**Background**

Food, drink and household-goods plants need finished pallets taken from the end-of-line conveyor to floor stacks and racks, shift after shift, without a driver. We build automation for such plants and need a laser-guided counterbalanced pallet forklift that works in aisles shared with people.

**Goals**

- Carry 1,200 kg with its centre 600 mm from the fork face, and lift it 4 m in 35 s or less.
- Travel at 1.5 m/s between stations. Creeping at pallets is acceptable.
- Move 20 pallets an hour for 8 hours between charges.
- Turn round with a pallet inside a circle 3.4 m across.
- Resist tipping with at least 1.4 times the rated load's moment.
- Stop by itself if power fails, a stop button is pressed or someone stands in its way.
- Let one person change the battery without a crane, and free a dead truck with hand tools.

**Constraints**

- 40 trucks a year.
- At most 2.8 m long with forks, 1.25 m wide and 3.7 m high with the forks down, for the plants' doorways. At most 3.1 t unladen, with battery.
- Pallets are 800 × 1200 × 144 mm with openings 100 mm high, entered from the 1200 mm side.
- Wall reflectors hang 3.25 m above the floor.
- The plants' 48 V traction battery measures 830 × 414 × 627 mm (DIN 43531 A) and weighs 560 kg.
- The automatic charger's two contacts stand one above the other, 50 mm apart, centred 200 mm above the floor.
- Level, dry concrete indoors, 5 to 40 °C.
- Driverless truck safety to ISO 3691-4.
- The maker is a mid-sized machine builder with machining, sheet metal, welding, painting and electrical assembly. Outside suppliers offer castings, forgings, mouldings, extrusions, gears, rubber, printed parts and electronics.

---

**A see-saw about the front axle**

The load wheels go as far forward as they can, in a nose on each side of the mast. The fork face still stands 220 mm ahead of their axle, so the load's lever is 820 mm and its moment 1,200 × 0.82 = 984 kg m. The empty truck must give 1.4 times that, 1,380 kg m.

The battery helps little: 560 kg × 0.46 m = 258 kg m. I add two stacks of six steel plates, 340 × 280 × 50 mm, beside the drive unit. With their lids they weigh about 475 kg and lie 1,135 mm behind the axle. The same steel under the battery would have 460 mm of lever, and the truck would miss 1.4.

My first mass allowance is 2,400 kg, but the parts come nearer 2,750 kg. With the centre of gravity an estimated 570 mm behind the axle, that gives 1,570 kg m, or 1.6 times the load.

**Reaching 4 m through a 3.7 m doorway**

A one-piece mast for 4 m would not pass the door, and nor would a ram with 4 m of stroke. I use two stages. Two rams raise the inner mast 2 m, and two leaf chains over its head raise the carriage twice as far. A third stage would lower the mast, but the navigation scanner sets the height anyway.

The rams carry twice the payload and carriage, plus the inner mast: (2 × 1,390 + 237) × 9.81 = 29.6 kN. Two 40 mm pistons have 2,513 mm², so the load stands at 118 bar. At 155 bar, less 10% friction, they give 35 kN. A 10 L/min pump moves them at 66 mm/s and the forks at 133 mm/s.

An extended ram is 4,655 mm long from seat to lug. Even if it were as stiff as its barrel throughout, it would buckle at 22 kN, only 1.5 times its load. A saddle and yoke therefore hold each barrel near its gland. The 35 mm rod above, 2,010 mm long and taken as pin-ended, then carries 38 kN.

At full lift the forks bend the mast by about 11 kN m. Each 110 × 50 mm channel with 16 mm walls has a section modulus of 76,400 mm³, so it sees 5.5 kN m / 76,400 mm³ = 72 MPa in S355. Twelve M16 bolts hold the mast to a 20 mm portal plate.

**Short forks for the short way through a pallet**

The blades are 785 mm long and 100 × 45 mm, with their centres 600 mm apart. They end 15 mm inside a pallet that touches the shanks. At 815 mm they would reach 15 mm past it, and in a tight stack they could lift the next pallet's edge. At the heel each sees 5,900 N × 600 mm / 33,750 mm³ = 105 MPa. They are bought forged arms that hook over two 30 × 100 mm bars. The bars span only 307 mm, so stock forks with standard hooks won't fit. I accept that for a low carriage.

**Moving and stopping on a lightly loaded drive wheel**

Driving both load wheels would put the power where the weight is. But the plates of each nose are 130 mm apart and the wheel is 100 mm wide, which leaves no room for a drive. One steered drive wheel at the rear does both jobs. At 90° of steering the truck pivots about the middle of its load axle.

Rolling resistance at 2% of 3,950 kg is about 780 N. The 3 kW motor through 30:1 gives 270 N m, or 1,800 N at the 300 mm wheel. At 2,900 rpm the truck does 1.5 m/s.

Steering an empty truck at a standstill takes about 0.6 × 13.7 kN × 100 mm / 4 = 205 N m. A 0.5 kW servo through 50:1 and a 5:1 ring gear gives 340 N m. A crossed-roller bearing under a 25 mm plate carries the unit.

Laden, only (1,570 − 984) / 1.125 = 520 kg rests on the drive wheel. Its 720 N m brake can then use only part of its torque, so each load wheel gets an 80 N m brake as well. Those two alone give 2 × 80 / 0.115 = 1,390 N, or 3.6% of g. All three are spring-applied and close when the 24 V supply fails. Each load wheel carries about 1,715 kg and is rated for 2,200 kg.

**Seeing the reflectors and the people**

The navigation scanner must see over the lowered mast without rising with it. It stands on a post of 80 mm tube, screwed to the outer mast. That mast also anchors the chains, which pull up on it with 13.6 kN. A rigid foot would draw the post into that load path, so its foot stands on rubber and it has 5 mm of room all round in the deck.

Safety scanners watch front and rear. A safety controller reads speed, steering angle, fork height and oil pressure, and sets the speed limit from direction, steering angle and height.

**Power, and leads that travel 4 m**

The battery stands crosswise on five rollers, with a sixth just inside its door. At 2% resistance, 560 kg rolls out sideways for a pull of about 110 N. Current passes a 200 A fuse and two contactors in series to three motor controllers.

The carriage's sensor lead runs over a pulley on the inner mast's head, at the same 2:1 as the chains. A sprung stem gives and takes 30 mm for chain stretch and slack. The drive unit's cables hang in a loop that follows the steering.

**Forty a year: flat plate, sawn bar and one forming tool**

Chassis, mast and carriage are laser-cut plate and sawn stock, mostly S355, welded. This asks for flat pieces with through cuts, and keeps most machining to drilled holes, threads and a few fits. The shell is 3 mm sheet, cut and bent. The double-curved rear hood is ABS, vacuum formed over one male tool with 3° of draft. The scanner cover and fan cowl are sintered PA12, with no tool. Motors, gearboxes, rams, wheels, bearings and most electronics are bought.

**Building it, and getting back in**

Load wheels, ballast, switchgear, drive unit and power pack go into the open chassis. The welded shell is then lowered over them, followed by the control units, scanner post, mast, forks, battery, hood and doors.

Each load wheel drops out of slots from below with the shell on. The drive wheel, steered across, comes out through an arch at the rear once the skirt and cover are off. The control units lift out through a deck hatch. A dead truck is freed by a lever on the traction brake and two screws on each load wheel brake.

**Check against the brief**

- **Load and lift:** the lift is met by calculation. Forks rise from 60 to 4,060 mm in 30 s, inside 35 s. The load isn't fully shown: the fork and mast stresses leave out welds and fatigue, which must be worked out before release.
- **Speed:** met body first, at 1.5 m/s. Forks first it is held to 0.3 m/s, because braking that way unloads the drive wheel.
- **Endurance:** to be tested. The battery allows 18 kWh × 0.8 / 8 h = 1.8 kW; I estimate 1.65 kW with half the time spent travelling. With its acid at 5 °C the battery gives about 15% less, 1.5 kW, and would miss, so the draw must come down or the battery be kept warm. Whether a cycle fits in 180 s has to be worked out from the plants' routes.
- **Turning:** met, 3.0 m across at the rear skirt's corners, inside 3.4 m.
- **Tipping:** 1.6 on estimated masses, to be tested. At 2,400 kg with the same centre of gravity it would be 1.39, so the truck must be weighed.
- **Stopping:** missed for someone beside a pivoting truck, as told under ISO 3691-4; the rest is to be tested. With 1,200 kg at 4 m it would tip at about 6% of g, a thin margin, so it creeps with the mast up. The load wheel brakes alone give 3.6%, and the drive wheel's share fades with its load, so on a stiff mast the tail stays down. Sway of the raised load could still lift it, so the sway must be calculated, and emergency stops tested at full height, before release.
- **Battery change and freeing a dead truck:** provided for in the truck; effort to be tested. The change also needs a roller table, 355 mm high and latched to the truck, to take the battery. It isn't in the model yet.
- **Size:** met, 2,480 × 1,130 mm and 3,285 mm high with the forks down, inside 2.8 × 1.25 × 3.7 m.
- **Mass:** about 2,750 kg by estimate, inside 3.1 t.
- **Pallets and charger:** met. The 45 mm blades fit the 100 mm openings, and the contacts match, 50 mm apart and centred at 200 mm. The tips end 15 mm inside a pallet that touches the shanks, so stacks need no gap behind them.
- **Reflectors:** the height is met, with the scanner's head at 3,224 to 3,285 mm. The raised mast shades about 70° ahead, so the reflectors' layout must be checked for enough in view at every stacking place.
- **ISO 3691-4:** missed at the flanks; the rest is to be tested. No scanner watches the flanks, so pivot turns are held to 0.3 m/s. The tail can still crush someone at that speed, so before release each flank must get a safety scanner that stops the turn, sunk in far enough to keep the truck within 1.25 m. The model doesn't have them. Their place has to be worked out: each must see both the tail and the pallet's side, which stands 35 mm outside the skirt, and the far one must clear the charger. So must a field that stops the turn in time and still fits the 3.4 m circle, and two more inputs, as all 27 sockets of the safety controller are taken.
- **Cooling at 40 °C:** to be tested.
- **Volume:** 40 a year suits these processes.

design.py (build123d, millimetres) builds the pieces and their assembly, and ends with product, the parts list, where each made piece names the folder of its shop programs. Its other words: bodies: what moves as one, the first standing still; joins: how the copies of a body hold; joints: a tree, each at 0 in the pose drawn; stops: copies that meet at the end of a range; couples: gears, screws, belts and cables; rolls: how it runs on the floor; springs: their two ends; cables: drawn only; order: each copy with the way it comes from, and how far; show: about six seconds of the product at work; along: threaded on before the wire is fixed; carries: the load of its use; yearly: how many are made in a year; spec: the ratings, loads, sizes and flows of such a product; drives: what moves each axis; tools: tool points with their payload; unit: two parts of one bought reducer or screw. Part 1 of 6:

FILE: design.py
"""Laser-guided counterbalanced forklift: 1200 kg at 600 mm, lifted 4 m.

x = 0 is the body's front face, the forks point to -x, and the near side is -y.
"""
import math
from functools import cache

from build123d import *


SIDES = (-1, 1)  # near, far
UP, DOWN, FORE, AFT, NEAR, FAR = (0, 0, 1), (0, 0, -1), (-1, 0, 0), (1, 0, 0), (0, -1, 0), (0, 1, 0)
ABOVE, BELOW = (Align.CENTER, Align.CENTER, Align.MIN), (Align.CENTER, Align.CENTER, Align.MAX)
PITCH = {3: 0.5, 4: 0.7, 5: 0.8, 6: 1, 8: 1.25, 10: 1.5, 12: 1.75, 16: 2}
CORE = {3: 2.5, 4: 3.3, 5: 4.2, 6: 5, 8: 6.8, 10: 8.5, 12: 10.2, 16: 14}
CLEAR = {3: 3.4, 4: 4.5, 5: 5.5, 6: 6.6, 8: 9, 10: 11, 12: 13.5, 16: 17.5}
WIDE = {5: 6.6, 8: 10.5, 10: 13}  # holes that take up the tolerance between two weldments
GLAND, CLINCH_HOLE = (12, 1.5), 8.7

# Shell
LENGTH, HALF, HEIGHT = 1210, 550, 1600
SKIN, SKIN_FOOT = 3, 88
CORNER_R, NOSE_R, SHOULDER_R = 40, 30, 40
SHOULDER_Z, SLOPE = 1518, 40  # shoulders and noses slope at the same angle
SHOULDER_Y = HALF - (HEIGHT - SHOULDER_Z) / math.tan(math.radians(SLOPE))
DECK_HALF, REAR_HALF = 420, 480  # where the deck and the rear panel meet the sides
NOSE_X, NOSE_KNEE, NOSE_Z, NOSE_Y = -260, -130, 335, 372
NOSE_COVER_R = 35
PILLAR_X, PILLAR_SCREW_Z, PLUG_Z = 630, (412, 900), (508, 994)
NOSE_PLUG, PLUG_D = (-20, 160), 16
FRONT_SCREWS = [(s * 480, z) for s in SIDES for z in (500, 1230)]
LAMP_X, LAMP_Y, LAMP_D, LAMP_PITCH = 105, 365, 96, 60
LAMP_LEAD = 14
FAN_X, COWL_D, COWL_H = 466, 192, 28
FAN_SIZE, FAN_DEPTH, FAN_PITCH, FAN_BORE, GUARD_T = 120, 38, 105, 116, 1
HATCH, HATCH_X, HATCH_LAP, HATCH_PITCH = (396, 800), 358, 22, 158
STOP_TRAY, STOP_TRAY_AT, STOP_PITCH = (200, 110, 26), (350, 1120), 90  # the stop heads stand 10 proud
SIDE_TRAY_AT, BUTTON_HOLE = (300, 1400), 22.3
VENTS = (9, 24, 300, 8, 640)  # count, pitch, length, width and height of the air inlet slots
CHARGE_AT, CHARGE_PITCH, CHARGE_HOLE, CONTACT, CONTACT_PITCH = (300, 200), 190, 90, (150, 34, 5), 50
CHARGE_PAD_T, CONTACT_SEAT = 14, 4  # the contacts lie 5 below the pad's face
CONTACT_POST, CONTACT_NECK, CONTACT_STUD, SHROUD = (18, 8), 14, 16, (86, 48, 2.5)  # the shroud's diameter, depth and wall
CABLE_LUG, LUG_BARREL, SPRING_WASHER = (17, 3), (14, 34, 18), (8.4, 18, 2)  # the barrel's diameter, length and offset
SCANNER_LEAD_Z, GROMMET_HOLE = 460, 12
WHEEL_COVER, WHEEL_COVER_GAP, WHEEL_COVER_SCREWS = (200, 340), 4, [(s * 184, z) for s in SIDES for z in (110, 320)]  # half width and top

# Doors
DOOR_Z, DOOR_GAP, DOOR_FLANGE = (341, 1249), 2.5, 18
FRONT_DOOR, REAR_DOOR = (0, 547), (711, 1089)
FRONT_LOCK_X, REAR_LOCK_X, LOCK_Z = 447, 989, 1230
LOCK_D, LOCK_FLAT, LOCK_L, LOCK_CAM = 19, 16, 16, 32
PULL, PULL_BACK, PULL_Z = (98, 17, 14), 77, 1236
DOOR_STOP, DOOR_STOP_Z = (50, 32), 1244
HINGE_D, HINGE_L, HINGE_TAIL, HINGE_PIN, HINGE_LIFT, HINGE_Z = 14, 80, 16, 8, 29, (550, 1170)
TAIL_ANGLE = math.degrees(math.atan(HINGE_D / 2 / HINGE_TAIL))
RECESS, RECESS_AT, TRAY_T = (430, 305, 70), (280, 682), 2
DISPLAY, GLASS, VESA = (342, 292, 44), (312, 274), 100  # VESA 100

# Hood
HOOD_X, HOOD_Z, HOOD_SLANT = 830, 1295, 50  # where the slanted edge meets the level one
DECK_END = HOOD_X - (HEIGHT - HOOD_Z) / math.tan(math.radians(HOOD_SLANT))
HOOD_WALL, HOOD_FRONT, HOOD_TOP, HOOD_INSET, HOOD_DRAFT = 3, 560, 1594, 5, 3
HOOD_CROWN_R, HOOD_REAR_R, HOOD_SIDE_R = 1180, 150, 140
RIM_T, RIM_OUT, RIM_W, GLUE_LINE, TRIM_W = 15, 4, 56, 0.1, 14
HOOD_TABS, HOOD_TAB = (900, 1130), (40, 36)

# Chassis
GROUND, PLINTH_Z, PLATE_T, FLOOR_T = 35, 325, 15, 12
CHASSIS_Y, CHASSIS_FRONT, CHASSIS_REAR = 535, -245, 1200
INSIDE_Y, FLOOR_Z = CHASSIS_Y - PLATE_T, GROUND + FLOOR_T
PORTAL_T, PORTAL_WINDOW = 20, (440, 335, 1160)
TOP_Z, TOP_T = 1290, 8
CROSS_X, UPRIGHT, TOP_RIB = 665, (100, 50, 8, 12), (12, 120)
UPRIGHT_Y, FLOOR_WINDOW = INSIDE_Y - UPRIGHT[1] / 2, (60, 630, 460)
BAY_Y, BAY_T, ARCH_R = 200, 25, 160
CHEEK_Y = 375
SIDE_WINDOW, SIDE_WINDOW_AT = (140, 120, 40), [(140, 185), (460, 185)]  # lightening windows, along the side plates' neutral axis
SKIRT_H, SKIRT_T, SKIRT_X = 50, 30, -225
SKIRT_SEAM, SKIRT_GAP, SKIRT_CORNER, SKIRT_END = 1170, 2, 1265, (1350, 250)
SKIRT_Z = GROUND + SKIRT_H / 2
SKIRT_SCREW_X, SKIRT_SCREW_Y, SKIRT_SINK, TOW_Y = (70, 400, 780), (-236, -186, 186, 236), 44, 100
BALLAST, BALLAST_AT, BALLAST_COUNT, BALLAST_RODS, BALLAST_ROD_L, LID_T = (340, 280, 50), (1010, 374), 6, 260, 350, 20
LID_Z = FLOOR_Z + BALLAST_COUNT * BALLAST[2]
BATTERY, BATTERY_X, BATTERY_RAMP, BATTERY_FLOOR = (414, 830, 627), 335, (60, 5), 8  # DIN 43531 A tray, 48 V 3 PzS
BED_W, BED_RAIL_T, BED_RAIL_Z = BATTERY[0] + 4, 8, (280, 410)  # the roller bed, between its rails
BED_ROLLER_D, BED_AXLE_D, BED_Z, BED_ROLLER_Y = 50, 15, 330, range(-295, 456, 150)
BATTERY_Z = BED_Z + BED_ROLLER_D / 2
BATTERY_STOP_D, BATTERY_STOP_Z = 30, 385
BATTERY_STOP_Y = (BATTERY[1] + BATTERY_STOP_D) / 2

# Load wheels
AXLE_X, LOAD_WHEEL_D, WHEEL_W = -125, 230, 100
AXLE_Z, AXLE_D, AXLE_PLAY = LOAD_WHEEL_D / 2, 40, 0.3
WHEEL_Y = (CHEEK_Y + PLATE_T + INSIDE_Y) / 2
WHEEL_BEARING, SEAT_PRESS = (40, 80, 18), 0.025  # 6208; outer rings that turn under load sit in N6 seats
WHEEL_GAP = INSIDE_Y - WHEEL_Y - WHEEL_W / 2
AXLE_L, AXLE_PITCH, AXLE_FLAT = CHASSIS_Y - CHEEK_Y - 1, CHASSIS_Y - CHEEK_Y - PLATE_T, (14, 4)  # the flats' length and depth
HUB_D, HUB_FLATS, TREAD_T, WHEEL_WEB = 108, 100, 22, (20, 38)
WHEEL_BRAKE_D, WHEEL_DISC_T, WHEEL_DISC_Z, WHEEL_BRAKE_LEAD = 160, 6, -9, (412, 250)
WHEEL_BRAKE_BACK = 0.5 - WHEEL_W / 2 - WHEEL_GAP
RELEASE_PITCH, RELEASE_SCREW, RELEASE_SINK, RELEASE_WAY = (112, 78), (6, 45), 7, 16  # the release screws: upright and lengthwise pitch, size, and the way through the cheek

# Drive and steering
STEER_X, DRIVE_WHEEL_D, STEER_RANGE = 1000, 300, 90
DRIVE_Z = DRIVE_WHEEL_D / 2
WHEEL_BOLTS, WHEEL_PCD, WHEEL_PILOT, WHEEL_DISC = 5, 110, 80, (20, 35)
LAYSHAFT_Y, HELICAL_Z, FIRST_RATIO, SECOND_RATIO = 95, (316, 338), 4, 7.5
SLEW, SLEW_Z, SLEW_RACE, SLEW_PCD, SLEW_BOLTS, SLEW_SINK = (160, 295, 35), 362, 227.5, (184, 270), 12, 11
DRIVE_PLATE_X, DRIVE_PLATE_Y, DRIVE_PLATE_T, REGISTER, DRIVE_BORE = (-245, 197), 232, 25, 4, 232
DRIVE_PLATE_Z = SLEW_Z + SLEW[2] - REGISTER
DRIVE_TOP = DRIVE_PLATE_Z + DRIVE_PLATE_T
DRIVE_SCREW_X, DRIVE_DOWEL_X, DOWEL = (-225, -100, 30, 150), -35, (10, 30)
DOWEL_PRESS, DOWEL_SLIP, PILOT_PLAY = 9.98, 10.2, 0.1
MODULE, RING_TEETH, PINION_TEETH, BACKLASH = 3, 90, 18, 0.15
PINION_X = -MODULE * (RING_TEETH + PINION_TEETH) / 2
RING_HUB, RING_FACE, RING_BORE, RING_SINK, SPIGOT_H = (210, 36), 30, 110, 16, 5
RING_Z = SLEW_Z + SLEW[2]
MOTOR_Z = RING_Z + RING_HUB[1] + RING_FACE
STRIKER_R, STOP_R, STOP_ANGLE, LIMIT_ANGLE, LIMIT_R, LIMIT_PITCH = 121, 130, 108, 97, 152, 16
LIMIT_SENSOR, LIMIT_GAP, LIMIT_SETTING = (42, 16, 10), 2, 3  # it is set in its slots to half of its 4 mm range
MOTOR_D, MOTOR_L, MOTOR_FLANGE, MOTOR_PCD, MOTOR_SHAFT, TAIL_SHAFT = 160, 270, (200, 12), 180, 24, 20
BRAKE_D, BRAKE_L, BRAKE_PCD = 128, 57, 112
ENCODER_X, ENCODER_PITCH, ENCODER_SHAFT, ENCODER_HUB, ENCODER_SET_Z = 34, 24, 15, 31, 10
PINION_FACE, PINION_BORE, KEY, KEY_DEPTH, KEYWAY = 34, 20, (6, 6, 28), (3.5, 2.8), 6.06
PINION_Z = MOTOR_Z + 2 - PINION_FACE
PILLAR, PILLARS = (25, 56), [(x, s * y) for x, y in ((-225, 55), (-155, 80)) for s in SIDES]
PILLAR_SEAT, PILLAR_SPIGOTS, PILLAR_WASHER_T = 16, (22, 10), 4
SERVO_PLATE_X, SERVO_PLATE_Y, SERVO_PLATE_T = (-245, -112), 100, 12
SERVO_Z = DRIVE_TOP + PILLAR[1] + SERVO_PLATE_T
SERVO_D, SERVO_SPIGOT, SERVO_PCD, SERVO_GEAR_L, SERVO_L, SERVO_RATIO = 90, 60, 76, 110, 160, 50

# Mast. Its three frames are welded in jigs and straightened; shims under the thrust pads then set the side play
RAISED, STROKE = 260, 2000
RAIL, RAIL_X, RAIL_Y, RAIL_Z = (110, 50, 16), -67, 300, (55, 2940)
RAIL_BACK = RAIL_X + RAIL[0] / 2
INNER_X, INNER_Y, INNER_Z, CAP_T = -79, 242, (295, 3195), 20
TRACK, TRACK_X, TRACK_Z = (12, 40), -36, (430, 3170)
ROLLER_D, TOP_ROLLER_D, ROLLER_W, ROLLER_BORE, ROLLER_RACE = 77, 62.5, 23, 30, 44  # 1 of play in the channel
FOOT_ROLLER_Z, TOP_ROLLER_Z, CARRIAGE_ROLLER_Z = 370, 2885, (600, 1110)
TOP_ROLLER_X = TRACK_X - TRACK[0] / 2 - TOP_ROLLER_D / 2
STUB_SHANK, STUB_COLLAR, STUB_END, PAD, PAD_STEM, SHIM_T = (25, 14), (42, 10), 4, (26, 2.5), (12, 10), 2
CLIP_T, CLIP_GROOVE = 1.5, (28.6, 1.6)  # DIN 471 for 30
STUB_L = STUB_COLLAR[1] + ROLLER_W + STUB_END
TIE_T = SKIN - RAIL_BACK
FOOT_TIE_Y, FOOT_BOLTS = 368, [(s * y, z) for s in SIDES for y in (70, 170) for z in (150, 280)]
BODY_TIE_Z = (1160, 1280)
BODY_BOLTS = [(y, sum(BODY_TIE_Z) / 2) for y, _ in FOOT_BOLTS[::2]]
MAST_DOWELS = [(s * 120, 215) for s in SIDES]
MID_TIE, MID_TIE_Z, POST_BOLT_Y = (20, 60), 2350, 20
GUIDE_D, GUIDE_T, GUIDE_X = 140, 10, 64
TOP_TIE_X, TOP_TIE_Z, TOP_TIE_T, TOP_TIE_R = 92, 2815, 12, 24
INNER_TIE, INNER_TIE_X, INNER_TIE_Z = (15, 100), -34.5, (450, 1500, 2980)
HEAD_Z, HEAD_T, HEAD_X, HEAD_NOTCH, HEAD_BOLT_X, HEAD_BOLT_Y = INNER_Z[1] + CAP_T, 20, (-140, 55), (20, 170), (-102, -66), 210
HEAD_RIB, HEAD_RIB_X = (15, 60), -32
HANGER_Y, HANGER_T = 304, 20
RAM_Y, RAM_D, RAM_BORE, ROD_D, RAM_TOP, ROD_TOP, RAM_SPIGOT = 335, 52, 40, 35, 2720, 2990, 20
SEAT_T, LUG, PORT_Z = 20, (80, 62, 25), 130
PORT_THREAD, PORT_BOSS, PORT_DEPTH, ADAPTOR_L = (16.66, 1.337), 42, 12, 82  # G3/8
RAM_Z = RAIL_Z[0] + SEAT_T
YOKE, YOKE_Z, YOKE_PITCH, YOKE_PLAY = (88, 54, 15), 2660, 68, 0.5
CHAIN_X, CHAIN_Y, CHAIN_R, CHAIN_H, SHEAVE_Z = 8, 144, 62, 15, 3110
SHEAVE_X = CHAIN_X - CHAIN_R
SHEAVE_D, SHEAVE_W, SHEAVE_FLANGE, SHEAVE_BEARING = 132, 38, 6, (30, 62, 16)  # on two 6206
SHEAVE_LUG, SHEAVE_GAP, PIN_HEAD = (70, 12), 44, (38, 5)
PIN_L = SHEAVE_GAP + 2 * SHEAVE_LUG[1]
PIN_SET_ANGLE, PIN_SET_ROOM = 45, 7  # the pin's set screws lean forward from upright, each in a notch of its lug
PIN_SET = Rot(0, -PIN_SET_ANGLE, 0) * Pos(0, 0, SHEAVE_LUG[0] / 2)
PIN_GROOVE, PIN_END = PIN_L + 0.6, PIN_L + 6
ANCHOR_BLOCK, ANCHOR_Z, ANCHOR_STUD = 40, 910, (-70, 90)  # each end of a chain takes up 45, together 3% of its length
KEEPER, KEEPER_GAP = (80, 20), 3
LIFT_SWITCH_Y, LIFT_SWITCH_Z, MAST_CLIP_Y, MAST_CLIP_Z = INNER_Y + LIMIT_GAP + LIMIT_SENSOR[0] / 2, (280, 2020), 286, range(400, 1901, 500)  # mast low and mast at its top
PULLEY_AT, PULLEY_D, PULLEY_W, PULLEY_R, PULLEY_Y, PULLEY_BORE = (-89, 3108), 88, 20, 40, 376, 16
PULLEY_POST = PULLEY_Y - PULLEY_W / 2 - 0.2 - HANGER_Y - HANGER_T
LEAD_KEEPER, LEAD_KEEPER_T, LEAD_KEEPER_GAP = (40, 55), 5, 2  # the length and angle of its flanks
STEM_D, STEM_PLAY, STEM_TRAVEL, STEM_FLANGE, STEM_STOP_D, COUPLER_THREAD = 14, 0.1, 30, (27, 4), 21, 12  # the lead's tensioner, which gives and takes 30 in a reamed, greased hole
SPRING_WIRE, SPRING_D, SPRING_COILS, SPRING_FREE, SPRING_L = 1.6, 25, 12, 115, 65  # 19 N as it stands, 7 to 30 N over the travel
STEM_L = STEM_FLANGE[1] + SPRING_L + YOKE[2] + STEM_TRAVEL
WIRE_BOX, WIRE_Y, WIRE_Z, WIRE_PITCH = (54, 52, 72), 276, 446, 52
MAST_LEAD, FRONT_LEAD_Z = (350, 215), 122
FRONT_SCANNER_X, FRONT_BRACKET, FRONT_BRACKET_T, FRONT_BRACKET_SCREWS = -185, (230, 110, 55), 5, [(-35, 95), (35, 95)]

# Carriage and forks
HEEL_X, HEEL_Z, FORK_Y = -295, 535, 300
FORK_W, BLADE_T, SHANK_T, FORK_L, SHANK_H = 100, 45, 50, 835, 645  # short forks, which end 15 inside the 800 mm way of a pallet
TAPER_X, TIP_T, HOOK_T, HOOK_LIP, HOOK_PLAY = -500, 18, 25, (60, 17), (0.5, 1.5)  # play fore and aft, and upward
SHOULDER, LOCK_PLAY = (12, 20), 2  # the lock screw's shoulder and its end play
GROOVE, GROOVE_X, GROOVE_Z, GROOVE_R, GROOVE_OUT, GROOVE_CAP = (6, 7), -14, 36, 30, 460, 3
TIP_POCKET, TIP_SCREWS = (42, 10, 20), (10, 28)
BAR, BAR_R, BAR_Y, BAR_Z = (30, 100), 2, 385, (898, 1105)
BAR_X, BAR_BACK = HEEL_X + BAR[0] / 2, HEEL_X + BAR[0]
FORK_SETTINGS = (240, FORK_Y)
BAR_TIE_W, BAR_TIE_Z, BAR_TIE_HOLE = 80, sum(BAR_Z) / 2, 25
END_PLATE_Z, END_T, END_PITCH, END_SLOT, END_SLOT_AT = (822, 1180), 12, 36, (32, 12), (-302, 1050)
CARRIAGE_Y, CARRIAGE_T, CARRIAGE_REAR, CARRIAGE_LEG, CARRIAGE_Z = 184, 20, -47, -165, (545, 815, 1165)
LEAD_X, LEAD_ARM = -160, (40, 8)
PALLET_SENSOR, PALLET_SENSOR_AT, SENSOR_PITCH, CLIP_Z = (30, 46, 14), (-322, 910), 30, 1045
JUNCTION, JUNCTION_AT, JUNCTION_PITCH = (110, 56, 40), (-280, 912), 94

# Scanner post
POST, POST_X, KNEE_Z, LEAN, POST_FOOT_T = (80, 80, 5, 8), 88, 2540, 28, 15
POST_GAP = 5  # round the post in the deck, where it moves with the mast
ARM_TUBE = (70, 80, 5, 8)
POST_FRONT = POST_X - POST[0] / 2
POST_LEAD_Z, POST_LEAD_HOLE, NUT_PLATE = (1420, 2405), 25, (60, 30, 10)
PLATFORM_Z, PLATFORM_T, PLATFORM_X, PLATFORM_Y = 2990, 12, (283, 543), 110
ARM_L = (PLATFORM_Z - KNEE_Z) / math.cos(math.radians(LEAN))
GUSSET_Z, GUSSET_X, GUSSET_T, GUSSET_Y = 2890, 495, 4, 32
RADIO, RADIO_AT, RADIO_PITCH, RADIO_LEAD = (132, 64, 34), 228, 116, 345
NAV_X, NAV_Z, NAV_PITCH, NAV_COLLAR, NAV_HEAD_D, NAV_TOP = 424, 3028, 70, (116, 3193, 30), 62, 3285
LEVEL_RODS, LEVEL_T, NAV_GLANDS = [(-62, 0), (62, -55), (62, 55)], 6, [(-94, -12), (-94, 12)]
COVER_FOOT, COVER_TOP, COVER_Z, COVER_WALL, COVER_SHIFT = (236, 200), (162, 140), 3191, 3, (-6, 5)
COVER_WINDOW, COVER_SCREWS = (-2, 50, 64, 68), (208, 172)
SAFETY_X, SAFETY_W, SAFETY_PAD_T, SAFETY_SCREWS, SAFETY_PITCH = 1250, 124, 15, 88, 60
SAFETY_Z = GROUND + SKIRT_H + SAFETY_PAD_T

# Power pack and electrics
TANK, MOUNT, MOUNT_PITCH, PUMP_X, PORT_PITCH = (260, 260, 240), (40, 30), (290, 160), -15, 70
TANK_LID_T, TANK_MOUTH, TANK_SEAL, SEAL_GROOVE = 14, 90, (98, 3), (4, 2.3)
TANK_WALL, TANK_TOP_T, BAFFLE_X, BAFFLE_H, BAFFLE_WAY = 2, 5, 20, 110, 40  # the baffle is placed from the pump, and the oil goes round its end
SUCTION_X, RETURN_X, STRAINER_D = -14, 33, 56
TANK_FOOT, PUMP_BLOCK, PUMP_PITCH = 4, (170, 130, 70), (150, 108)
PACK_Z = LID_Z + LID_T + MOUNT[1]
POST_FOOT_Z = TOP_Z + MOUNT[1]  # the scanner post stands on a rubber mount like the tank's
PANEL_T, PANEL_Z, PANEL_SCREW_Z, PANEL_WINDOW = 8, (440, 1230), (480, 835, 1190), (-60, 1150, 60)
PANEL_X = CROSS_X + PANEL_T
LOOP_ARM, LOOP_ARM_T, LOOP_ARM_AT, LOOP_ARM_SCREWS = (312, 60, 100), 8, (-170, 1098), [(-16, -60), (16, -60)]
CLAMP, CLAMP_X, CLAMP_PITCH, CLAMP_WAYS, CLAMP_ROWS = (100, 25, 37), 935, 84, 20, ((10, 11), (6, 28))  # each row's cable and height
# Each unit: its length, width and height, the pitch of its screws both ways, their thread, and where it stands.
CONTROLLER = ((155, 212, 70), (135, 192), 6, [(-300, 980), (300, 1080)])
STEER_CONTROLLER = ((110, 150, 50), (0, 134), 5, [(-300, 700)])
CONTACTOR = ((90, 60, 70), (74, 0), 5, [(-60, 940), (-60, 860), (110, 820)])  # two main ones in series, and one for charging
FUSE = ((40, 130, 36), (0, 114), 5, [(80, 1010)])
BRANCH_FUSE = ((30, 90, 30), (0, 76), 5, [(-160, 820), (160, 1010)])
KEY_FUSE = (*BRANCH_FUSE[:3], [(160, 1120)])
HORN = ((90, 70, 45), (78, 0), 5, [(0, 620)])
PANEL_RING_Y, PORTAL_RING_Y, RING_WAY = 440, 480, (42, 44)
CABLE_RING = ((76, 14, 54), (62, 0), 5, [(s * PANEL_RING_Y, z) for s in SIDES for z in (600, 900, 1200)])
PORTAL_RING = (*CABLE_RING[:3], [(s * PORTAL_RING_Y, z) for s in SIDES for z in (450, 1000)])
BATTERY_PLUG = ((84, 70, 34), (0, 30), 6, [(-230, 1150)])
PLUG_BEND = 70  # the room that its cables' bend takes; the battery's half can be drawn 80 before they reach the upright
SWITCHGEAR = (STEER_CONTROLLER, CONTACTOR, FUSE, BRANCH_FUSE, KEY_FUSE, HORN, CABLE_RING)
COMPUTER = ((160, 220, 60), (0, 204), 5, [(270, -260)])
SAFETY_CONTROLLER = ((120, 350, 90), (80, 334), 5, [(455, -150)])
SAFETY_SOCKETS = {name: (u, 34 * (i - 4)) for u, row in (
    (-40, ("front scanner", "height", "near wheel brake", "computer", "supply", "power", "far wheel brake", "mast low", "mast top")),
    (0, ("near limit", "angle", "speed", "reset", "stop 1", "stop 2", "stop 3", "pressure", "holding valve")),
    (40, ("traction off", "steering off", "contactor 1", "contactor 2", "brake", "rear scanner", "charging", "pump off", "far limit"))) for i, name in enumerate(row)}
CONVERTER = ((110, 220, 55), (0, 204), 5, [(245, 260)])
BOARD, BOARD_T, BOARD_R, BOARD_AT, STANDOFF = (150, 110), 1.6, 3, (440, 250), 10
BOARD_HOLES = [(x, y) for x in (-70, 0, 70) for y in (-50, 50)]
BOARD_PLUGS = {name: (x, y) for y, row in ((-42, {"computer": -50, "link": -30, "safety": -10, "scanner": 10, "supply": 50}),
                                           (42, {"lamps": -50, "fan": -30, "horn": 50})) for name, x in row.items()}
UNIT_FOOT, SOCKET_H, PLUG_H = 5, 8, 10
SHELF_HOLE, SHELF_HOLES = 30, [(150, s * 440) for s in SIDES]
STRAP_Y, STRAP_Z, STRAP, STRAP_TRAIL = 0, 120, (30, 4), 110


# ---------------------------------------------------------------- Features that many pieces share

def at(x, y, z, way=UP, x_dir=None):
    """A place whose own z points along way."""
    return Location(Plane((x, y, z), x_dir=x_dir or (FAR if abs(way[0]) == 1 else AFT), z_dir=way))


def polar(radius, count, start=0):
    return [(radius * math.cos(math.radians(a)), radius * math.sin(math.radians(a))) for a in (start + 360 * i / count for i in range(count))]


def grid(pitch, centre=(0, 0)):
    return sorted({(centre[0] + i * pitch[0] / 2, centre[1] + j * pitch[1] / 2) for i in SIDES for j in SIDES})


def drilled(d, depth):
    Cylinder(d / 2, depth, align=BELOW, mode=Mode.SUBTRACT)


def tapped(m, depth):
    """A blind thread, drilled three pitches deeper."""
    drilled(m, depth)
    drilled(CORE[m], depth + 3 * PITCH[m])


def countersunk(m, depth):
    drilled(CLEAR[m], depth)
    Cone(CLEAR[m] / 2, 1.12 * m, 1.12 * m - CLEAR[m] / 2, align=BELOW, mode=Mode.SUBTRACT)


def span(u0, u1, v0, v1, r=0, mode=Mode.ADD):
    """A rectangle by its edges."""
    with Locations(((u0 + u1) / 2, (v0 + v1) / 2)):
        if r:
            RectangleRounded(abs(u1 - u0), abs(v1 - v0), r, mode=mode)
        else:
            Rectangle(abs(u1 - u0), abs(v1 - v0), mode=mode)


def holes(d, places):
    with Locations(*places):
        Circle(d / 2, mode=Mode.SUBTRACT)


def block(x0, x1, y0, y1, z0, z1, mode=Mode.ADD):
    with Locations(((x0 + x1) / 2, (y0 + y1) / 2, (z0 + z1) / 2)):
        Box(abs(x1 - x0), abs(y1 - y0), abs(z1 - z0), mode=mode)


def rod(d, z0, z1, mode=Mode.ADD):
    with Locations((0, 0, min(z0, z1))):
        Cylinder(d / 2, abs(z1 - z0), align=ABOVE, mode=mode)


def turned(*outline):
    """A solid of revolution about z, from its (radius, z) outline."""
    with BuildPart() as piece:
        with BuildSketch(Plane.XZ):
            with BuildLine():
                Polyline(*outline, close=True)
            make_face()
        revolve(axis=Axis.Z)
    return piece.part


def sleeve(bore, outside, length, edge=0.5):
    with BuildPart() as piece:
        Cylinder(outside / 2, length, align=ABOVE)
        if edge:
            chamfer(piece.edges().filter_by(GeomType.CIRCLE), edge)
        Hole(bore / 2)
    return piece.part


def bent(points, thickness, radius):
    """The section of a bent sheet along its middle line, with that inside radius."""
    with BuildSketch() as section:
        with BuildLine():
            FilletPolyline(*points, radius=radius + thickness / 2)
        trace(line_width=thickness)
    return section.sketch


def flat_bar(width, height, length):
    """Sawn bar along y."""
    with BuildPart() as bar:
        Box(width, length, height)
    return bar.part


def box_section(size):
    width, height, wall, r = size
    with BuildSketch() as section:
        RectangleRounded(width, height, r)
        RectangleRounded(width - 2 * wall, height - 2 * wall, r - wall, mode=Mode.SUBTRACT)
    return section.sketch


def mirrored(piece):
    with BuildPart() as other:
        add(piece)
        mirror(about=Plane.XZ, mode=Mode.REPLACE)
    return other.part


# ---------------------------------------------------------------- Chassis

def nose_plate(rear):
    """The axle goes up into a slot from below and bears on its crown, so that a wheel comes out with the shell in place."""
    knee, r = NOSE_KNEE + 3, AXLE_D / 2 + AXLE_PLAY
    drop = (knee - CHASSIS_FRONT) * math.tan(math.radians(SLOPE))
    with BuildPart() as plate:
        with BuildSketch(Plane.XZ):
            Polygon((CHASSIS_FRONT, GROUND), (rear, GROUND), (rear, PLINTH_Z), (knee, PLINTH_Z), (CHASSIS_FRONT, PLINTH_Z - drop), align=None)
            holes(2 * r, [(AXLE_X, AXLE_Z - AXLE_PLAY)])
            span(AXLE_X - r, AXLE_X + r, 0, AXLE_Z - AXLE_PLAY, mode=Mode.SUBTRACT)
        extrude(amount=PLATE_T / 2, both=True)
        with Locations(at(AXLE_X, 0, AXLE_Z + AXLE_D / 2 - 1, DOWN)):
            tapped(6, 13)
    return plate.part


def make_side_plate():
    with BuildPart() as plate:
        add(nose_plate(CHASSIS_REAR - 8))
        with BuildSketch(Plane.XZ):
            with Locations(*[(x, SKIRT_Z) for x in SKIRT_SCREW_X]):
                Circle(CLEAR[10] / 2)
            with Locations(CHARGE_AT):
                Circle(CHARGE_HOLE / 2)
            with Locations(*SIDE_WINDOW_AT):
                RectangleRounded(*SIDE_WINDOW)
        extrude(amount=PLATE_T, both=True, mode=Mode.SUBTRACT)
    return plate.part


def release_screws():
    """The front pair of a brake's four places: ahead of the mast, where a key reaches them from between the noses."""
    return grid((0, RELEASE_PITCH[0]), (AXLE_X - RELEASE_PITCH[1] / 2, AXLE_Z))


def make_wheel_cheek():
    with BuildPart() as cheek:
        add(nose_plate(SKIN))
        with BuildSketch(Plane.XZ):
            with Locations(*release_screws()):
                Circle(RELEASE_WAY / 2)
        extrude(amount=PLATE_T, both=True, mode=Mode.SUBTRACT)
    return cheek.part


def mast_ways():
    """Ways for the rams' port adaptors and the leads through the foot of the mast."""
    holes(30, [(s * RAM_Y, PORT_Z) for s in SIDES])
    holes(18, [(0, FRONT_LEAD_Z)])
    holes(12, [(s * MAST_LEAD[0], MAST_LEAD[1]) for s in SIDES])


def make_portal():
    half, sill, lintel = PORTAL_WINDOW
    with BuildPart() as plate:
        with BuildSketch(Plane.YZ):
            span(-INSIDE_Y, INSIDE_Y, GROUND, TOP_Z - TOP_T)
            span(-half, half, sill, lintel, 60, Mode.SUBTRACT)
            holes(16, FOOT_BOLTS + BODY_BOLTS)
            holes(DOWEL_PRESS, MAST_DOWELS)
            holes(8, FRONT_SCREWS)
            holes(12, [(s * WHEEL_BRAKE_LEAD[0], WHEEL_BRAKE_LEAD[1]) for s in SIDES])
            mast_ways()
        extrude(amount=PORTAL_T)
        with Locations(*[at(PORTAL_T, y, z, AFT) for y, z in unit_screws(PORTAL_RING)]):
            tapped(PORTAL_RING[2], 10)
    return plate.part


def make_floor_plate():
    """Open under the battery: steel does more as ballast at the rear."""
    rear, (fore, aft, half) = CHASSIS_REAR - PLATE_T, FLOOR_WINDOW
    with BuildPart() as plate:
        with BuildSketch():
            span(SKIN + PORTAL_T, rear, -INSIDE_Y, INSIDE_Y)
            span(CROSS_X + PLATE_T, rear, -BAY_Y, BAY_Y, mode=Mode.SUBTRACT)
            span(fore, aft, -half, half, 60, Mode.SUBTRACT)
            holes(12, [(x, s * y) for s in SIDES for x, y in grid((BALLAST_RODS, 0), BALLAST_AT)])
        extrude(amount=FLOOR_T)
    return plate.part


def make_cross_plate():
    with BuildPart() as plate:
        with BuildSketch(Plane.YZ):
            span(-INSIDE_Y, INSIDE_Y, FLOOR_Z, PLINTH_Z)
            span(-BAY_Y - BAY_T, BAY_Y + BAY_T, PLINTH_Z, DRIVE_PLATE_Z)
            holes(8, [(STRAP_Y, STRAP_Z)])
        extrude(amount=PLATE_T)
    return plate.part


def make_rear_plate():
    """With the skirt and the cover off, and steered across, the drive wheel comes out through the arch. A toe jack lifts under either corner."""
    with BuildPart() as plate:
        with BuildSketch(Plane.YZ):
            span(-INSIDE_Y, INSIDE_Y, GROUND, PLINTH_Z)
            span(-BAY_Y - BAY_T, BAY_Y + BAY_T, PLINTH_Z, DRIVE_PLATE_Z)
            holes(2 * ARCH_R, [(0, DRIVE_Z)])
            span(-ARCH_R, ARCH_R, 0, DRIVE_Z, mode=Mode.SUBTRACT)
            holes(12, [(y, SKIRT_Z) for y in SKIRT_SCREW_Y])
            holes(6, WHEEL_COVER_SCREWS)
        extrude(amount=PLATE_T)
    return plate.part


def make_wheel_cover():
    half, top = WHEEL_COVER
    with BuildPart() as cover:
        with BuildSketch(Plane.YZ):
            span(-half, half, SKIN_FOOT, top, 6)
            holes(CLEAR[6], WHEEL_COVER_SCREWS)
        extrude(amount=SKIN)
    return cover.part


def make_bay_wall():
    with BuildPart() as wall:
        with BuildSketch(Plane.XZ):
            span(CROSS_X + PLATE_T - STEER_X, CHASSIS_REAR - PLATE_T - STEER_X, FLOOR_Z, DRIVE_PLATE_Z)
        extrude(amount=BAY_T / 2, both=True)
        with Locations(*[(x, 0, DRIVE_PLATE_Z) for x in DRIVE_SCREW_X]):
            tapped(12, 24)
        with Locations((DRIVE_DOWEL_X, 0, DRIVE_PLATE_Z)):
            drilled(DOWEL_PRESS, DOWEL[1] / 2 + 6)
    return wall.part


def make_upright():
    """Tapped in its rear wall for the electrical plate."""
    width, _, wall, _ = UPRIGHT
    with BuildPart() as post:
        extrude(box_section(UPRIGHT), amount=TOP_Z - TOP_T - FLOOR_Z)
        with Locations(*[at(width / 2, 0, z - FLOOR_Z, AFT) for z in PANEL_SCREW_Z]):
            drilled(5, wall)
    return post.part


def make_top_rib():
    """Ties the head of an upright to the portal, so that the mast's pull bends the upright at both ends."""
    with BuildPart() as rib:
        Box(CROSS_X - UPRIGHT[0] - SKIN - PORTAL_T, *TOP_RIB, align=(Align.MIN, Align.CENTER, Align.MAX))
    return rib.part


def make_shell_boss():
    """Welded to an upright; the shell is screwed to it."""
    return sleeve(10, 25, HALF - SKIN - INSIDE_Y, 0)


def unit_screws(unit):
    return [spot for place in unit[3] for spot in grid(unit[1], place)]


def make_top_plate():
    with BuildPart() as plate:
        with BuildSketch():
            span(SKIN + TOP_T, CROSS_X, -INSIDE_Y, INSIDE_Y)
            holes(CLEAR[8], [(POST_X, 0)])
            holes(SHELF_HOLE, SHELF_HOLES)
            for unit in (COMPUTER, SAFETY_CONTROLLER, CONVERTER):
                holes(unit[2], unit_screws(unit))
            holes(3, [(BOARD_AT[0] + x, BOARD_AT[1] + y) for x, y in BOARD_HOLES])
        extrude(amount=TOP_T)
    return plate.part


def make_battery_rail():
    """Carries one end of the rollers and guides the battery's side."""
    with BuildPart() as rail:
        with BuildSketch(Plane.YZ):
            span(-INSIDE_Y, INSIDE_Y, *BED_RAIL_Z)
            holes(CLEAR[8], [(y, BED_Z) for y in BED_ROLLER_Y])
            holes(CLEAR[10], [(s * BATTERY_STOP_Y, BATTERY_STOP_Z) for s in SIDES])
        extrude(amount=BED_RAIL_T / 2, both=True)
    return rail.part


def make_battery_stop():
    with BuildPart() as bar:
        Cylinder(BATTERY_STOP_D / 2, BED_W)
        with Locations(*[at(0, 0, s * BED_W / 2, (0, 0, s)) for s in SIDES]):
            tapped(10, 22)
    return bar.part


def make_skirt_rail():
    """The inner face lies on y = 0; the front end is bevelled."""
    end = SKIRT_SEAM - SKIRT_GAP
    with BuildPart() as rail:
        with BuildSketch():
            Polygon((SKIRT_X - SKIRT_T, 0), (end, 0), (end, SKIRT_T), (SKIRT_X, SKIRT_T), align=None)
        extrude(amount=SKIRT_H / 2, both=True)
        with Locations(*[at(x, 0, 0, NEAR) for x in SKIRT_SCREW_X]):
            tapped(10, 18)
    return rail.part


def safety_screws():
    return [(LENGTH + 18, s * SAFETY_SCREWS) for s in SIDES]


def make_rear_skirt():
    """It wraps the rear corners and is screwed on from behind; the two M16 holes take towing eyes."""
    inner, outer = CHASSIS_Y + 1, CHASSIS_Y + SKIRT_T
    half = [(CHASSIS_REAR, inner), (SKIRT_SEAM, inner), (SKIRT_SEAM, outer), (SKIRT_CORNER, outer), SKIRT_END]
    with BuildPart() as skirt:
        with BuildSketch():
            Polygon(*[(x, -y) for x, y in half], *half[::-1], align=None)
        extrude(amount=SKIRT_H / 2, both=True)
        with Locations(*[at(SKIRT_END[0], y, 0, AFT) for y in SKIRT_SCREW_Y]):
            drilled(CLEAR[12], SKIRT_END[0] - CHASSIS_REAR)
            drilled(20, SKIRT_SINK)
        with Locations(*[at(SKIRT_END[0], s * TOW_Y, 0, AFT) for s in SIDES]):
            tapped(16, 30)
        with Locations(*[(x, y, SKIRT_H / 2) for x, y in safety_screws()]):
            tapped(8, 14)
    return skirt.part


def make_scanner_pad():
    with BuildPart() as pad:
        with BuildSketch():
            Circle(SAFETY_W / 2 + 4)
            ear = safety_screws()[1]
            span(LENGTH + 2 - SAFETY_X, ear[0] + 16 - SAFETY_X, -ear[1] - 16, ear[1] + 16, 4)
            span(-SAFETY_W, LENGTH + 2 - SAFETY_X, -SAFETY_W, SAFETY_W, mode=Mode.SUBTRACT)
            holes(CLEAR[8], [(x - SAFETY_X, y) for x, y in safety_screws()])
        extrude(amount=SAFETY_PAD_T)
        with Locations(*[at(x, y, 0, DOWN) for x, y in grid((0, SAFETY_PITCH))]):
            countersunk(6, SAFETY_PAD_T)
    return pad.part


def ballast(thickness, mounts):
    with BuildPart() as plate:
        with BuildSketch():
            RectangleRounded(BALLAST[0], BALLAST[1], 20)
            holes(CLEAR[12], grid((BALLAST_RODS, 0)))
            if mounts:
                holes(8, grid(MOUNT_PITCH))
        extrude(amount=thickness)
    return plate.part


def make_ballast_plate():
    with BuildPart() as plate:
        add(ballast(BALLAST[2], False))
        with Locations((0, 0, BALLAST[2])):
            tapped(12, 24)  # for a lifting eye
    return plate.part


def make_ballast_lid():
    return ballast(LID_T, True)


def make_electrical_plate():
    with BuildPart() as plate:
        with BuildSketch(Plane.YZ):
            span(-INSIDE_Y, INSIDE_Y, *PANEL_Z, 10)
            holes(WIDE[5], [(s * UPRIGHT_Y, z) for s in SIDES for z in PANEL_SCREW_Z])
            holes(PANEL_WINDOW[2], [PANEL_WINDOW[:2]])
            holes(6, [(LOOP_ARM_AT[0] + y, LOOP_ARM_AT[1] + z) for y, z in LOOP_ARM_SCREWS])
            for unit in (CONTROLLER, BATTERY_PLUG, *SWITCHGEAR):
                holes(unit[2], unit_screws(unit))
        extrude(amount=PANEL_T)
    return plate.part


def make_loop_arm():
    """Holds the fixed end of the traction motor's cable loop. x = 0 lies on the electrical plate, z = 0 is the top."""
    long, wide, high = LOOP_ARM
    t = LOOP_ARM_T
    with BuildPart() as arm:
        with BuildSketch(Plane.XZ):
            add(bent([(t / 2, -high), (t / 2, -t / 2), (long, -t / 2)], t, 1.5 * t))
        extrude(amount=wide / 2, both=True)
        with Locations(*[at(t, y, z, AFT) for y, z in LOOP_ARM_SCREWS]):
            drilled(CLEAR[6], t)
        with Locations(*grid((CLAMP_PITCH, 0), (CLAMP_X - PANEL_X, 0))):
            drilled(6, t)
    return arm.part


# ---------------------------------------------------------------- Load axles

def make_load_axle():
    """About its middle. A screw goes up through the flat at each end, on +x."""
    (long, deep), r = AXLE_FLAT, AXLE_D / 2
    with BuildPart() as axle:
        Cylinder(r - 0.01, AXLE_L)
        chamfer(axle.edges().filter_by(GeomType.CIRCLE), 1)
        for s in SIDES:
            block(r - deep, r, -r, r, s * (AXLE_L / 2 - long), s * AXLE_L, Mode.SUBTRACT)
        with Locations(*[at(r - deep, 0, s * AXLE_PITCH / 2, AFT) for s in SIDES]):
            drilled(CLEAR[6], AXLE_D)
    return axle.part


def make_wheel_spacer():
    return sleeve(AXLE_D + 0.3, 50, WHEEL_GAP - 0.5)


def make_hub_spacer():
    return sleeve(AXLE_D + 0.3, 50, WHEEL_W - 2 * WHEEL_BEARING[2])


# ---------------------------------------------------------------- Steering

def gear_outline(teeth):
    """Involute teeth, 20 degrees, with one tooth on +x."""
    pitch_r = MODULE * teeth / 2
    base_r, tip_r, root_r = pitch_r * math.cos(math.radians(20)), pitch_r + MODULE, pitch_r - 1.25 * MODULE
    involute = lambda r: math.tan(math.acos(base_r / r)) - math.acos(base_r / r)
    half = lambda r: (math.pi * MODULE / 2 - BACKLASH) / (2 * pitch_r) + involute(pitch_r) - involute(max(r, base_r))
    point = lambda r, a: (r * math.cos(a), r * math.sin(a))
    low = max(base_r, root_r)
    with BuildSketch() as tooth:
        with BuildLine():
            for s in SIDES:
                ThreePointArc(*[point(r, s * half(r)) for r in (low, low + 0.4 * (tip_r - low), tip_r)])
            ThreePointArc(*[point(tip_r, s * half(tip_r)) for s in (-1, 0, 1)])
            Polyline(point(low, half(low)), point(root_r - 1, half(low)), point(root_r - 1, -half(low)), point(low, -half(low)))
        make_face()
    with BuildSketch() as outline:
        Circle(root_r)
        with PolarLocations(0, teeth):
            add(tooth.sketch)
    return outline.sketch


def make_ring_gear():
    """z = 0 sits on the slewing bearing's inner ring; the traction motor stands on top."""
    top = RING_HUB[1] + RING_FACE
    with BuildPart() as gear:
        rod(SLEW[0] - PILOT_PLAY, -SPIGOT_H, 0)
        chamfer(gear.edges().group_by(Axis.Z)[0], 1)
        rod(RING_HUB[0], 0, RING_HUB[1])
        rod(MODULE * (RING_TEETH - 3), RING_HUB[1], top)
        rod(RING_BORE, RING_HUB[1], top, Mode.SUBTRACT)
        rod(RING_BORE + 6, -SPIGOT_H, RING_HUB[1], Mode.SUBTRACT)
        with Locations((0, 0, top)):
            Cone(RING_BORE / 2, RING_BORE / 2 + 1, 1, align=BELOW, mode=Mode.SUBTRACT)
            with PolarLocations(SLEW_PCD[0] / 2, SLEW_BOLTS):
                drilled(CLEAR[10], top)
                drilled(18, RING_SINK)
            with PolarLocations(MOTOR_PCD / 2, 4, 45):
                drilled(8, 16)
                drilled(CORE[8], top)
        with Locations(at(STRIKER_R, 0, RING_HUB[1], DOWN)):
            tapped(10, 19)
        with BuildSketch(Plane.XY.offset(RING_HUB[1])):
            add(gear_outline(RING_TEETH))
            Circle(MODULE * (RING_TEETH - 3) / 2, mode=Mode.SUBTRACT)
        extrude(amount=RING_FACE)
    return gear.part


def make_steering_pinion():
    with BuildPart() as pinion:
        extrude(gear_outline(PINION_TEETH), amount=PINION_FACE)
        Hole(PINION_BORE / 2)
        block(0, PINION_BORE / 2 + KEY_DEPTH[1], -KEYWAY / 2, KEYWAY / 2, 0, PINION_FACE, Mode.SUBTRACT)  # keyway, DIN 6885, D10
    return pinion.part


def drive_screws():
    return [(x, s * (BAY_Y + BAY_T / 2)) for s in SIDES for x in DRIVE_SCREW_X]


def drive_dowels():
    return [(DRIVE_DOWEL_X, s * (BAY_Y + BAY_T / 2)) for s in SIDES]


def steering_stops():
    return [polar(STOP_R, 1, s * STOP_ANGLE)[0] for s in SIDES]


def limit_screws():
    return [polar(LIMIT_R + i * LIMIT_PITCH / 2, 1, s * LIMIT_ANGLE)[0] for s in SIDES for i in SIDES]


def make_drive_plate():
    """About the steering axis. The slewing bearing sits in the register underneath."""
    with BuildPart() as plate:
        with BuildSketch():
            span(*DRIVE_PLATE_X, -DRIVE_PLATE_Y, DRIVE_PLATE_Y, 15)
            holes(DRIVE_BORE, [(0, 0)])
            holes(CLEAR[12], drive_screws())
            holes(DOWEL_SLIP, drive_dowels())
            holes(10, polar(SLEW_PCD[1] / 2, SLEW_BOLTS) + steering_stops())
            holes(PILLAR_SEAT, PILLARS)
        extrude(amount=DRIVE_PLATE_T)
        rod(SLEW[1] + PILOT_PLAY, 0, REGISTER, Mode.SUBTRACT)
        with Locations(*[(x, y, DRIVE_PLATE_T) for x, y in limit_screws()]):
            tapped(4, 10)
    return plate.part


def make_servo_plate():
    with BuildPart() as plate:
        with BuildSketch():
            span(*SERVO_PLATE_X, -SERVO_PLATE_Y, SERVO_PLATE_Y, 12)
            holes(PILLAR_SEAT, PILLARS)
            with Locations((PINION_X, 0)):
                holes(SERVO_SPIGOT, [(0, 0)])
                holes(CLEAR[6], polar(SERVO_PCD / 2, 4, 45))
        extrude(amount=SERVO_PLATE_T)
    return plate.part


def make_servo_pillar():
    """Its spigots sit in reamed holes of both plates, which holds the gears' centres within 0.1."""
    (d, high), r = PILLAR, (PILLAR_SEAT - PILOT_PLAY) / 2
    low, top = -PILLAR_SPIGOTS[0], high + PILLAR_SPIGOTS[1]
    with BuildPart() as pillar:
        add(turned((0, low), (r - 0.5, low), (r, low + 0.5), (r, 0), (d / 2, 0), (d / 2, high), (r, high), (r, top - 0.5), (r - 0.5, top), (0, top)))
        with Locations(at(0, 0, low, DOWN), at(0, 0, top)):
            tapped(10, 24)
    return pillar.part


# ---------------------------------------------------------------- Mast

def channel(length):
    """Mast channel along z, its back on y = 0, open to +y."""
    width, depth, wall = RAIL
    with BuildPart() as rail:
        with BuildSketch():
            span(-width / 2, width / 2, 0, depth)
            span(wall - width / 2, width / 2 - wall, wall, depth, mode=Mode.SUBTRACT)
        extrude(amount=length)
    return rail.part


def lift_switch_screws():
    return [spot for z in LIFT_SWITCH_Z for spot in grid((LIMIT_PITCH, 0), (LIFT_SWITCH_Y, z))]


def outer_rail(wire_box):
    with BuildPart() as rail:
        add(channel(RAIL_Z[1] - RAIL_Z[0]))
        with Locations(at(TOP_ROLLER_X - RAIL_X, 0, TOP_ROLLER_Z - RAIL_Z[0], NEAR)):
            drilled(STUB_SHANK[0], RAIL[2])
        if wire_box:
            with Locations(*[at(-RAIL[0] / 2, 10, WIRE_Z - RAIL_Z[0] + s * WIRE_PITCH / 2, FORE) for s in SIDES]):
                tapped(5, 12)
        else:
            with Locations(*[at(-RAIL[0] / 2, RAIL_Y - y, z - RAIL_Z[0], FORE) for y, z in lift_switch_screws()]):
                tapped(4, 9)
    return rail.part


def make_near_outer_rail():
    return outer_rail(True)


def make_far_outer_rail():
    return mirrored(outer_rail(False))


def make_near_inner_rail():
    with BuildPart() as rail:
        add(channel(INNER_Z[1] - INNER_Z[0]))
        with Locations(at(RAIL_X - INNER_X, 0, FOOT_ROLLER_Z - INNER_Z[0], NEAR)):
            drilled(STUB_SHANK[0], RAIL[2])
    return rail.part


def make_far_inner_rail():
    return mirrored(make_near_inner_rail())

def make_track_bar():
    """Welded along the inner rail, where it bears on the outer mast's top roller."""
    with BuildPart() as bar:
        Box(*TRACK, TRACK_Z[1] - TRACK_Z[0], align=ABOVE)
    return bar.part


def make_rail_cap():
    with BuildPart() as cap:
        with BuildSketch():
            Rectangle(*RAIL[:2])
            holes(12, [(x - INNER_X, INNER_Y - RAIL[1] / 2 - HEAD_BOLT_Y) for x in HEAD_BOLT_X])
        extrude(amount=CAP_T / 2, both=True)
    return cap.part


def make_inner_tie():
    return flat_bar(*INNER_TIE, 2 * (INNER_Y - RAIL[1]))


def make_foot_tie():
    with BuildPart() as tie:
        with BuildSketch(Plane.YZ):
            span(-FOOT_TIE_Y, FOOT_TIE_Y, RAIL_Z[0], PLINTH_Z)
            holes(CLEAR[16], FOOT_BOLTS)
            holes(DOWEL_SLIP, MAST_DOWELS)
            holes(8, FRONT_BRACKET_SCREWS)
            mast_ways()
        extrude(amount=TIE_T)
    return tie.part


def make_body_tie():
    with BuildPart() as tie:
        add(flat_bar(TIE_T, BODY_TIE_Z[1] - BODY_TIE_Z[0], 2 * RAIL_Y))
        with Locations(*[at(TIE_T / 2, y, 0, AFT) for y, _ in BODY_BOLTS]):
            drilled(CLEAR[16], TIE_T)
    return tie.part


def make_middle_tie():
    with BuildPart() as tie:
        add(flat_bar(*MID_TIE, 2 * RAIL_Y))
        with Locations(*[at(MID_TIE[0] / 2, s * POST_BOLT_Y, 0, AFT) for s in SIDES]):
            drilled(WIDE[10], MID_TIE[0])
    return tie.part


def make_tie_leg():
    return flat_bar(POST_FRONT - MID_TIE[0] - RAIL_BACK, MID_TIE[1], MID_TIE[0])


def make_post_guide():
    """A round cheek each side of the scanner post, threaded onto the middle tie and welded against its top and back."""
    rear, play = POST_FRONT - GUIDE_X, 0.8
    with BuildPart() as guide:
        with BuildSketch(Plane.XZ):
            Circle(GUIDE_D / 2)
            span(rear - MID_TIE[0] - play, rear, -MID_TIE[1] / 2 - play, MID_TIE[1] / 2, mode=Mode.SUBTRACT)
        extrude(amount=GUIDE_T / 2, both=True)
    return guide.part


def make_top_tie():
    y, x = RAIL_Y - TOP_TIE_T / 2, TOP_TIE_X - TOP_TIE_T / 2
    with BuildPart() as tie:
        extrude(bent([(RAIL_BACK, -y), (x, -y), (x, y), (RAIL_BACK, y)], TOP_TIE_T, TOP_TIE_R), amount=RAIL_Z[1] - TOP_TIE_Z, dir=UP)
    return tie.part


def make_anchor_block():
    with BuildPart() as anchor:
        Box(ANCHOR_BLOCK, ANCHOR_BLOCK, MID_TIE[1])
        Hole(CLEAR[16] / 2)
    return anchor.part


def ram_socket(length, inner, outer, thickness):
    """A plate about the ram's axis that takes its spigot, with a set screw from the front."""
    with BuildPart() as plate:
        with BuildSketch():
            span(-length / 2, length / 2, inner - RAM_Y, outer - RAM_Y)
            holes(RAM_SPIGOT + 0.2, [(0, 0)])
        extrude(amount=thickness / 2, both=True)
        with Locations(at(-length / 2, 0, 0, FORE)):
            drilled(8, length / 2)
    return plate.part


def make_ram_seat():
    with BuildPart() as seat:
        add(ram_socket(LUG[0], RAIL_Y, FOOT_TIE_Y - 2, SEAT_T))
        block(LUG[0] / 2, RAIL[0] / 2, RAIL_Y - RAM_Y, FOOT_TIE_Y - 2 - RAM_Y, -SEAT_T / 2, SEAT_T / 2)
    return seat.part


def make_ram_lug():
    return ram_socket(LUG[0], HANGER_Y, HANGER_Y + LUG[1], LUG[2])


def yoke_half(depth):
    """Half of the ring that holds a ram under its gland, about the ram's axis. The halves meet face to face, so the bore isn't pinched."""
    with BuildPart() as half:
        with BuildSketch():
            span(-YOKE[0] / 2, YOKE[0] / 2, 0, depth)
            Circle((RAM_D + YOKE_PLAY) / 2, mode=Mode.SUBTRACT)
        extrude(amount=YOKE[2] / 2, both=True)
    return half.part


def make_ram_saddle():
    """The inner half, welded to the rail."""
    with BuildPart() as saddle:
        add(yoke_half(RAIL_Y - RAM_Y))
        with Locations(*[at(s * YOKE_PITCH / 2, 0, 0, FAR) for s in SIDES]):
            tapped(6, 20)
    return saddle.part


def make_ram_yoke():
    """The outer half; it also guides the stem of the lead's tensioner."""
    _, depth, thick = YOKE
    with BuildPart() as yoke:
        add(yoke_half(depth))
        with Locations((PULLEY_AT[0] + PULLEY_R - RAIL_X, PULLEY_Y - RAM_Y, thick / 2)):
            drilled(STEM_D, thick)
        with Locations(*[at(s * YOKE_PITCH / 2, depth, 0, FAR) for s in SIDES]):
            drilled(CLEAR[6], depth)
    return yoke.part


def make_lead_stem():
    """Carries the coupler of the carriage's lead, and the fixed lead comes up through it. The spring draws it down; its shoulder stops it before the coils close.

    It takes up the chains' stretch, their wear between two settings of the anchors, and the slack when the forks land.
    """
    (flange, seat), r, bore = STEM_FLANGE, (STEM_D - STEM_PLAY) / 2, CORE[10] / 2
    stop = seat + SPRING_L - STEM_TRAVEL
    with BuildPart() as stem:
        add(turned((bore, 0), (flange / 2 - 0.5, 0), (flange / 2, 0.5), (flange / 2, seat), (STEM_STOP_D / 2, seat), (STEM_STOP_D / 2, stop - 0.5), (STEM_STOP_D / 2 - 0.5, stop),
                   (r, stop), (r, STEM_L - 0.5), (r - 0.5, STEM_L), (bore, STEM_L)))
        with Locations((0, 0, STEM_L)):
            drilled(10, COUPLER_THREAD + 3)
    return stem.part


def make_lead_spring():
    return sleeve(SPRING_D - 2 * SPRING_WIRE, SPRING_D, SPRING_L, 0)


def make_lead_keeper():
    """About the pulley's axis, with y = 0 on the hanger. It passes closer to the rims than the lead is thick."""
    (flank, angle), t = LEAD_KEEPER, LEAD_KEEPER_T
    top = PULLEY_D / 2 + LEAD_KEEPER_GAP + t / 2
    corner = top * math.tan(math.radians(angle / 2))
    run, drop = polar(flank, 1, angle)[0]
    with BuildPart() as keeper:
        with BuildSketch(Plane.XZ):
            add(bent([(-corner - run, top - drop), (-corner, top), (corner, top), (corner + run, top - drop)], t, 2 * t))
        extrude(amount=PULLEY_Y + PULLEY_W / 2 - HANGER_Y - HANGER_T)
    return keeper.part
